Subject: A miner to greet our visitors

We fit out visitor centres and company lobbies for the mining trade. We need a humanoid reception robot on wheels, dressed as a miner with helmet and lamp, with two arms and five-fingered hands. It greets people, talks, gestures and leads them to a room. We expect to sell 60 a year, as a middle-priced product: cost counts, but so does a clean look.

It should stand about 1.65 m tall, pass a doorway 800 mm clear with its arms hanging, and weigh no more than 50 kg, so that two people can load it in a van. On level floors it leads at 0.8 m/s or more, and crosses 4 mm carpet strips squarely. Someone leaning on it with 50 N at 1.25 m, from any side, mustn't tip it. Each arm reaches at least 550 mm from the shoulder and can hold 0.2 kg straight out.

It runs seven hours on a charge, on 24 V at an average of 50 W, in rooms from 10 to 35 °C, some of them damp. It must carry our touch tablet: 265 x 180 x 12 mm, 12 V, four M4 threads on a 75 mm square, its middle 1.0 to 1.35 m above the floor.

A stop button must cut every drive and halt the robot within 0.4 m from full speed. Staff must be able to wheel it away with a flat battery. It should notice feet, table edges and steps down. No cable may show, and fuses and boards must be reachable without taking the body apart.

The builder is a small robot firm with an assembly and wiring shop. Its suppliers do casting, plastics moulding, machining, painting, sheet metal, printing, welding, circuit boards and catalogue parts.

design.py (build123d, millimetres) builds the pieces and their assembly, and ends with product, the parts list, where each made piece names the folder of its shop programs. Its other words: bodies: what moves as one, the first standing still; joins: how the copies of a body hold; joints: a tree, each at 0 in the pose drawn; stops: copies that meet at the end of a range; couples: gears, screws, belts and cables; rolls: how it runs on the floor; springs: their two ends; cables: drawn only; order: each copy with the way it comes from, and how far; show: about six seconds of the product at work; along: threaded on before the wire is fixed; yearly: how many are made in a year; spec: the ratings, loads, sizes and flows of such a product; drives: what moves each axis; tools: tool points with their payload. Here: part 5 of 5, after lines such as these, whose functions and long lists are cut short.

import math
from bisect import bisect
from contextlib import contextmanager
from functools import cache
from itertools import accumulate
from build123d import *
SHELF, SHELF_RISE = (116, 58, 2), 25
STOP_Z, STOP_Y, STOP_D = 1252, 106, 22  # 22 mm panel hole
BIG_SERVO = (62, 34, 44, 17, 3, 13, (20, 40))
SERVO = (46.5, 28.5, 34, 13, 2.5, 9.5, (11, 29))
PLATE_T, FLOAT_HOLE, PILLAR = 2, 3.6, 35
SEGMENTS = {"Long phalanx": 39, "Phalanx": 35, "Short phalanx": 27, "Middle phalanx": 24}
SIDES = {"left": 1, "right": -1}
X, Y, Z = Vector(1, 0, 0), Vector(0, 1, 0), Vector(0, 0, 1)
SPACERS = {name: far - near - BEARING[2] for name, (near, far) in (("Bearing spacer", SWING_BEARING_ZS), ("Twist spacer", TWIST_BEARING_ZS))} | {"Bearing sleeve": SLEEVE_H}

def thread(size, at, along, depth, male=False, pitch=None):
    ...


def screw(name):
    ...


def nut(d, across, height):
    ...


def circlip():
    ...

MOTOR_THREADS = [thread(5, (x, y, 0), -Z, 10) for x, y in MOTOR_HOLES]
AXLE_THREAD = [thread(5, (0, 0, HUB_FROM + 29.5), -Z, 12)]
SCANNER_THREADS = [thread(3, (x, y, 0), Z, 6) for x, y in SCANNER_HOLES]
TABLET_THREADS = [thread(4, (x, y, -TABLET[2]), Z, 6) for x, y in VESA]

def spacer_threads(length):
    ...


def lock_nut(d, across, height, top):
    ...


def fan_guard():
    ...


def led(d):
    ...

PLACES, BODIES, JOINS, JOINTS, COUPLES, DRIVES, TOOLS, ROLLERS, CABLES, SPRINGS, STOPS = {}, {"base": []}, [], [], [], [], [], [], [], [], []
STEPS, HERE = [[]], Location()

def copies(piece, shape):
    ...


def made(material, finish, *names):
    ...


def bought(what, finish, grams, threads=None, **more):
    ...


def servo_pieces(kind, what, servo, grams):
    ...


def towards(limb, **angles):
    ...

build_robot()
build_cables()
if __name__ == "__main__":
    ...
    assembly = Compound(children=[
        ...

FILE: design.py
        *copies("Fan guard", fan_guard()),  # Fan guard
        *copies("Eye lamp", led(5)),  # Eye lamp
        *copies("Helmet lamp", led(5)),  # Helmet lamp
        *copies("DIN471 25", circlip()),  # DIN471 25
        *copies("ISO10511 M3", lock_nut(3, 5.5, 2.4, 4)),  # ISO10511 M3
        *copies("ISO10511 M4", lock_nut(4, 7, 3.2, 5)),  # ISO10511 M4
        *copies("ISO7040 M8", lock_nut(8, 13, 6.8, 9.2)),  # ISO7040 M8
        *copies("ISO10642 M3x8", screw("ISO10642 M3x8")),  # ISO10642 M3x8
        *copies("ISO10642 M4x35", screw("ISO10642 M4x35")),  # ISO10642 M4x35
        *copies("ISO4032 M8", nut(8, 13, 6.8)),  # ISO4032 M8
        *copies("ISO4762 M3x10", screw("ISO4762 M3x10")),  # ISO4762 M3x10
        *copies("ISO4762 M3x14", screw("ISO4762 M3x14")),  # ISO4762 M3x14
        *copies("ISO4762 M3x8", screw("ISO4762 M3x8")),  # ISO4762 M3x8
        *copies("ISO4762 M4x10", screw("ISO4762 M4x10")),  # ISO4762 M4x10
        *copies("ISO4762 M4x35", screw("ISO4762 M4x35")),  # ISO4762 M4x35
        *copies("ISO4762 M4x8", screw("ISO4762 M4x8")),  # ISO4762 M4x8
        *copies("ISO4762 M5x12", screw("ISO4762 M5x12")),  # ISO4762 M5x12
        *copies("ISO4762 M5x80", screw("ISO4762 M5x80")),  # ISO4762 M5x80
        *copies("ISO4762 M8x16", screw("ISO4762 M8x16")),  # ISO4762 M8x16
        *copies("ISO4762 M8x60", screw("ISO4762 M8x60")),  # ISO4762 M8x60
        *copies("ISO7380 M2.5x8", screw("ISO7380 M2.5x8")),  # ISO7380 M2.5x8
        *copies("ISO7380 M3x10", screw("ISO7380 M3x10")),  # ISO7380 M3x10
        *copies("ISO7380 M3x16", screw("ISO7380 M3x16")),  # ISO7380 M3x16
        *copies("ISO7380 M3x6", screw("ISO7380 M3x6")),  # ISO7380 M3x6
        *copies("ISO7380 M3x8", screw("ISO7380 M3x8")),  # ISO7380 M3x8
        *copies("ISO7380 M4x22", screw("ISO7380 M4x22")),  # ISO7380 M4x22
        *copies("ISO7380 M4x25", screw("ISO7380 M4x25")),  # ISO7380 M4x25
        *copies("ISO7380 M4x6", screw("ISO7380 M4x6")),  # ISO7380 M4x6
        *copies("ISO7380 M4x8", screw("ISO7380 M4x8")),  # ISO7380 M4x8
        *copies("TAPPING 2.2x6.5", screw("TAPPING 2.2x6.5")),  # TAPPING 2.2x6.5
        *copies("TAPPING 2.2x9.5", screw("TAPPING 2.2x9.5")),  # TAPPING 2.2x9.5
        *copies("TAPPING 2.9x13", screw("TAPPING 2.9x13")),  # TAPPING 2.9x13
        *copies("TAPPING 2.9x9.5", screw("TAPPING 2.9x9.5")),  # TAPPING 2.9x9.5
        *copies("TAPPING 3.5x13", screw("TAPPING 3.5x13")),  # TAPPING 3.5x13
        *copies("TAPPING 3.5x16", screw("TAPPING 3.5x16")),  # TAPPING 3.5x16
    ])

WHITE, YELLOW = "#eeecef paint", "#c98a08 paint"
GEARMOTOR = "brushless gear motor 24 V 60 W 3000 rpm, 30:1, with spring-applied brake 0.1 N m, 24 V 5 W, and hand release lever"
RELEASE = "snap-in twist-lock pull knob 16 mm, 12 mm stroke, with Bowden cable and a contact 24 V 2 A that opens as it is pulled"
CASTOR_PARTS = (("plate", "zinc steel", 70), ("fork", "zinc steel", 60), ("wheel", "grey rubber", 30))
FINGER_SPRING = "torsion spring 0.6 x 5.6, 6 coils, legs 12, 0.23 N mm a degree, free 45 degrees past straight"
FINGER_SERVO = "RS-485 micro servo 6 V 2.3 kg cm, 0.8 A stall, 300 degrees, with tendon pulley"
TOUCH_TABLET = "10.1 inch touch tablet 12 V 15 W with camera, VESA 75"
product = {
    "name": "Wheeled reception humanoid",
    "yearly": 60,
    "pieces": {
        **made("PVC", WHITE, "Skirt", "Column"),
        **made("PA12", YELLOW, "Belt", "Torso front", "Torso back"),

        **made("PA12", WHITE, "Battery door", "Mast door", "Collar", "Epaulette", "Neck", "Face shell", "Skull", "Lamp housing", "Shoulder shell", "Cheek A", "Cheek B", "Shoulder cover"),
        **made("PA12", WHITE, "Upper arm A", "Upper arm B", "Forearm front", "Forearm back", "Left palm", "Right palm", "Left hand cover", "Right hand cover"),
        **made("PA12", "#eeecef plastic", *SEGMENTS, "Fingertip", "Sensor holder", "Side holder"),
        **made("PA12", "#d8381a paint", "Helmet"),
        **made("PA12", "black paint", "Sonar bezel"),
        **made("resin", "#3a6cff plastic", "Eye"),
        **made("acrylic", "#e3b505 plastic", "Lamp lens"),
        **made("mild steel S235", "dark grey paint", "Mast foot", "Mast tube", "Mast tie", "Mast cap"),
        **made("mild steel S235", "zinc steel", "Chassis plate", "Ballast plate", "Left motor arm", "Right motor arm", "Battery tray", "Battery strap"),
        **made("structural steel S355", "zinc steel", "Skirt hanger"),
        **made("aluminium 5052-H32", "aluminium", "Board tray", "Screen bracket", "Shoulder frame", "Neck bridge", "Servo plate", "Spread cradle", "Shoulder fork", "Horn leg", "Idler leg", "Forearm rail", "Nod cradle"),
        **made("aluminium 5052-H32", "black paint", "Scanner shelf"),
        **made("aluminium 5052-H32", YELLOW, "Hatch"),
        **made("aluminium 6061-T6", "aluminium", "Swing housing", *SPACERS, "Twist housing", "Twist hub", "Pivot block", "Spring guide"),
        **made("steel C45", "blackened steel", "Swing shaft", "Idler pin", "Drive dog", "Pivot sleeve"),
        **made("FR4", "green plastic", "Power board", "Control board", "Charge board"),
        **{name: {"bought": name} for name in PLACES if name.startswith(("ISO", "TAPPING", "INSERT", "CLINCH"))},
        "DIN471 25": bought("circlip DIN471 25", "blackened steel", 1.9, material="spring steel", flexible=True),
        **{f"Bearing 6805 {which} ring": {"bought": "BEARING 6805"} for which in ("inner", "outer")},
        **{f"Bearing 688 {which} ring": bought("flanged ball bearing F688ZZ 8 x 16 x 5", "steel", grams) for which, grams in (("inner", 1.2), ("outer", 3.3))},
        "Idler washer": bought("large washer ISO 7093 M3", "zinc steel", 0.35, material="mild steel S235"),
        # The arm servos are the slow-geared kind: their joints need a third of the speed that they reach
        **servo_pieces("Shoulder", "RS-485 bus servo 24 V 160 kg cm, 37 rpm, 4 A stall, 12-bit encoder, 8.5 A sockets", BIG_SERVO, 230),
        **servo_pieces("Arm", "RS-485 bus servo 24 V 60 kg cm, 45 rpm, 2.3 A stall, 12-bit encoder, 8.5 A sockets", SERVO, 100),
        **servo_pieces("Wrist", "RS-485 bus servo 24 V 30 kg cm, 1.5 A stall, 12-bit encoder, 8.5 A sockets", SERVO, 60),
        "Pillar": bought("steel hexagon spacer M3 x 35, male and female", "zinc steel", 7, spacer_threads(PILLAR)),
        **{f"{limb.title()} {kind} spring": bought(FINGER_SPRING, "steel", 0.3, material="spring steel", flexible=True) for limb in SIDES for kind in ("finger", "thumb")},
        "Finger servo": bought(FINGER_SERVO, "black plastic", 11),
        "Finger servo pulley": bought(FINGER_SERVO, "white plastic", 1),
        "Finger pin": bought("solid stainless hinge pin 2 x 16, knurled at one end", "stainless steel", 0.4, material="stainless steel 304"),
        "Knuckle pin": bought("stainless hinge pin 2 x 75, knurled at one end", "stainless steel", 2, material="stainless steel 304"),
        "Gearmotor": bought(GEARMOTOR, "dark grey paint", 2300, MOTOR_THREADS),
        "Gearmotor shaft": bought(GEARMOTOR, "steel", 60, AXLE_THREAD),
        "Wheel": bought("drive wheel 180 x 36, rubber tyre, bore 12 with keyway", "black rubber", 800),
        "Wheel washer": bought("large washer ISO 7093 M5", "zinc steel", 2, material="mild steel S235"),
        "Brake lever": bought(GEARMOTOR, "zinc steel", 25),
        "Release body": bought(RELEASE, "black plastic", 45),
        "Release knob": bought(RELEASE, "red plastic", 12),
        **{f"Castor {part}": bought("swivel castor 40 mm, plate 50 x 50", finish, grams) for part, finish, grams in CASTOR_PARTS},
        "Pivot bush": bought("flanged polymer plain bush 16 x 18 x 12", "grey plastic", 1.3),
        # Fitted 34 long it gives 34 N: 54 N at the wheel, beside the 36 N that the drive weighs, and 8.6 N for each mm of the wheel's travel
        "Wheel spring": bought("compression spring 2 x 22 x 44 free length, 6 active coils, ends closed and ground, 3.4 N/mm", "steel", 12, material="spring steel"),
        "Floor sensor": bought("time-of-flight ranging module 5 V, I2C, 8 x 8 zones over 60 degrees, two sockets", "black plastic", 4),
        "Contact strip": bought("self-adhesive rubber contact strip 12 x 10, with end resistor 8.2 kohm", "black rubber", 200, material="rubber"),
        "Bus plug": bought("right-angle bus plug, 4 ways, keyed, 8.5 A", "white plastic", 1.5),
        "Battery": bought("lithium-ion battery 24 V 20 Ah with 60 A protection board, thermistor, fuse holder, charge port and switch input", "blue plastic", 4200),
        "Main fuse": bought("maxi blade fuse 32 V 50 A", "red plastic", 6),
        "Cable tie": bought("nylon cable tie 4.8 x 160", "black plastic", 1, material="PA6", flexible=True),
        "Skirt shim": bought("laminated peel shim 14 x 4.3 x 4", "aluminium", 1.5),
        "Wheel driver": bought("brushless motor driver 24 V 10 A, RS-485, with a hardware enable input that also feeds its brake output", "black paint", 220),
        "Navigation computer": bought("navigation computer 12 V 10 W with Wi-Fi router", "aluminium", 350),
        "Converter 12 V": bought("DC converter 24 V to 12 V 10 A", "aluminium", 100),
        "Amplifier": bought("audio amplifier 12 V 2 x 10 W", "aluminium", 100),
        "Hand converter": bought("servo bus regulator 24 V to 6 V 5 A, short-circuit proof, with 24 V and RS-485 looped through", "black plastic", 22),
        "Laser scanner": bought("2D laser scanner 5 V 2 W", "black plastic", 170, SCANNER_THREADS),
        "Hex spacer": bought("hexagon spacer M3 x 25, male and female", "brass", 5, spacer_threads(SHELF_RISE)),
        "Screen grommet": bought("rubber grommet for a 22 mm hole", "black rubber", 1.5, material="rubber"),
        "Bridge grommet": bought("rubber grommet for a 22 mm hole in 3 mm sheet", "black rubber", 1.5, material="rubber"),
        **{f"{name} grommet": bought(f"rubber grommet for a 28 mm hole in {wall} mm", "black rubber", 3, material="rubber") for name, wall in (("Tray", 2), ("Tie", 4))},
        "Battery pad": bought("self-adhesive foam pad 160 x 40 x 3", "black rubber", 2, material="foam"),  # drawn squeezed by a third
        "Sound duct": bought("self-adhesive foam sleeve 50 x 42 x 60", "black rubber", 3, material="foam"),
        "Fan guard": bought("wire finger guard for a 60 mm fan", "chrome", 10, material="mild steel S235"),
        "Standoff": {"bought": "STANDOFF M3x8"},
        "Speaker": bought("boxed speaker 8 ohm 10 W", "black plastic", 130),
        "Sonar": bought("ultrasonic ranging module 5 V, I2C, two 16 mm transducers", "aluminium", 9),
        "Port sensor": bought("snap-in ultrasonic probe 5 V, I2C, 16 mm", "grey plastic", 8),
        "Port lamp": bought("snap-in LED indicator 5 mm, 2 V 10 mA", "red plastic", 0.5),
        "Eye lamp": {"bought": "LED 5", "finish": "blue plastic"},
        "Helmet lamp": {"bought": "LED 5", "finish": "clear"},
        "Main switch": bought("round snap-in rocker switch 24 V 3 A, 20 mm", "black plastic", 10),
        "Charging socket": bought("snap-in charging socket 5.5 x 2.1, 30 V 5 A", "black plastic", 6),
        "Microphone board": bought("linear four-microphone array 5 V, USB", "black plastic", 12),
        "Tablet": bought(TOUCH_TABLET, "aluminium", 520, TABLET_THREADS),
        "Tablet bezel": bought(TOUCH_TABLET, "black plastic", 60),
        "Tablet display": bought(TOUCH_TABLET, "#2f86c8 plastic", 120),
        "Fan": bought("fan 60 x 15, 12 V 1.5 W", "black plastic", 35),
        "Stop button": bought("latching emergency stop button 22 mm, normally closed, 24 V", "red plastic", 45, [thread(STOP_D, (0, 0, 0), -Z, 16, True, 1)]),
        "Stop button nut": bought("ring nut M22 x 1", "black plastic", 3, [thread(STOP_D, (0, 0, 0), Z, 5, False, 1)]),
    },
    "bodies": BODIES,
    "joins": JOINS,
    "joints": JOINTS,  # each range is the joint's own; the controller has to keep hands and forearms off the body
    "stops": STOPS,
    "springs": SPRINGS,
    "couples": COUPLES,
    "drives": DRIVES,
    "tools": TOOLS,
    "rolls": {"along": [0, -1, 0], "wheels": ROLLERS},
    # Rails and drivers; the currents are those of every motor stalled at once
    # Battery, 24 V 20 Ah, 60 A: the 50 A main fuse sits in the pack, and 2 x 6 mm2 lead to the power board (XT60). The main switch works the pack's
    #   switch input with milliamps, and leaves the lead dead.
    # Charging, 29.4 V 3 A: the socket feeds the pack's own port through the charge board's 4 A fuse and blocking diode, so it is dead without the
    #   adapter. An optocoupler ahead of the diode tells the controller of the adapter; the port's minus meets no other ground.
    # Left drives, 24 V 25.7 A behind relay K1 (30 A): wheel, shoulder, arm and neck. Right drives, 24 V 22.7 A behind K2 (30 A): wheel, shoulder and arm.
    #   Wheel, 7.5 A (fuse 10 A, XT30, 2 x 1.5 mm2): its driver, with phases, Hall sensors and the brake's coil on one cable to the gear motor.
    #   Shoulder, 8 A (fuse 8 A): swing and spread servo. Neck, 3 A (fuse 4 A): turn and nod servo.
    #   Arm, 7.2 A (fuse 8 A): twist, elbow and wrist servo and the hand converter, whose 6 V 5 A feed the five finger servos (4 A).
    #   Every servo lead is 2 x 0.5 mm2 and an RS-485 pair in FEP, 4 across, from plug to plug (8.5 A a pin); each servo holds its own driver and encoder.
    # Logic, 24 V 3 A: the 12 V converter (fuse 5 A); the relay coils, both brakes and the board's own 5 V 1 A regulator (2 A). With the drives: 51.4 A.
    # 12 V 10 A, 3.9 A drawn, no motor on it: navigation computer, tablet, and amplifier with both speakers (fuse 3 A each); fan and the three
    #   head lamps in series, switched by Q2 on the control board (0.5 A).
    # 5 V 1 A, by the link cable: control board, sonars and port sensors on one I2C bus, the six floor sensors (0.45 A) on another, both level-shifted,
    #   and the ports' lamps (19 mA, switched by Q1).
    # Enable, 24 V 0.5 A: through the stop button, the release knob's contact and the power board's latch to K1, K2 and, by the brakes' lead, both wheel
    #   drivers' enable inputs and brake coils. When it breaks, every drive is cut, the brakes fall in (3 N m each), and the arms sink on their gears.
    #   The latch holds by this line alone, and only while the control board's watchdog gets its pulses, so the controller can end it and a crash does.
    #   It also drops when the contact strip's end resistor, read through the charge board, is shorted by a touch or lost by a break.
    #   It stays off until the controller starts it again; this reads the stop loop, and both rails to find a welded contact. Each rail has a 36 V clamp.
    # The wheel drivers have an RS-485 line of their own. USB: control board and scanner to the computer, microphones to the tablet.
    # No lead passes a closed hole that its plug doesn't. At each swing, twist, wrist and neck joint it is laid from the side in an open coil,
    #   which winds up and unwinds with the joint.
    "cables": CABLES,
    "order": STEPS[0],
    "show": [
        {"move": {"roll": 300} | towards("neck", turn=0), "seconds": 1.2},
        {"light": True, "seconds": 0.3},
        {"move": towards("right", swing=70, spread=35, twist=-25, elbow=95, wrist=70, finger=0) | towards("left", swing=0, finger=0, thumb=0) | towards("neck", nod=15), "seconds": 1.4},
        {"move": towards("right", twist=20) | towards("neck", nod=-5), "seconds": 0.6},
        {"move": towards("right", twist=-25, finger=60, thumb=14), "seconds": 0.6},
        {"move": towards("right", swing=0, spread=9, twist=0, elbow=20, wrist=0, finger=18, thumb=0) | towards("left", swing=35, spread=50, twist=-45, elbow=45, wrist=-70) | towards("neck", turn=45, nod=0), "seconds": 1.6},
        {"move": {"roll": 0}, "seconds": 1},
    ],
    "spec": {"grams": 47000, "size": [None, None, 1650], "volts": 24, "watts": 50, "run_hours": 7},  # the mass is an estimate
}
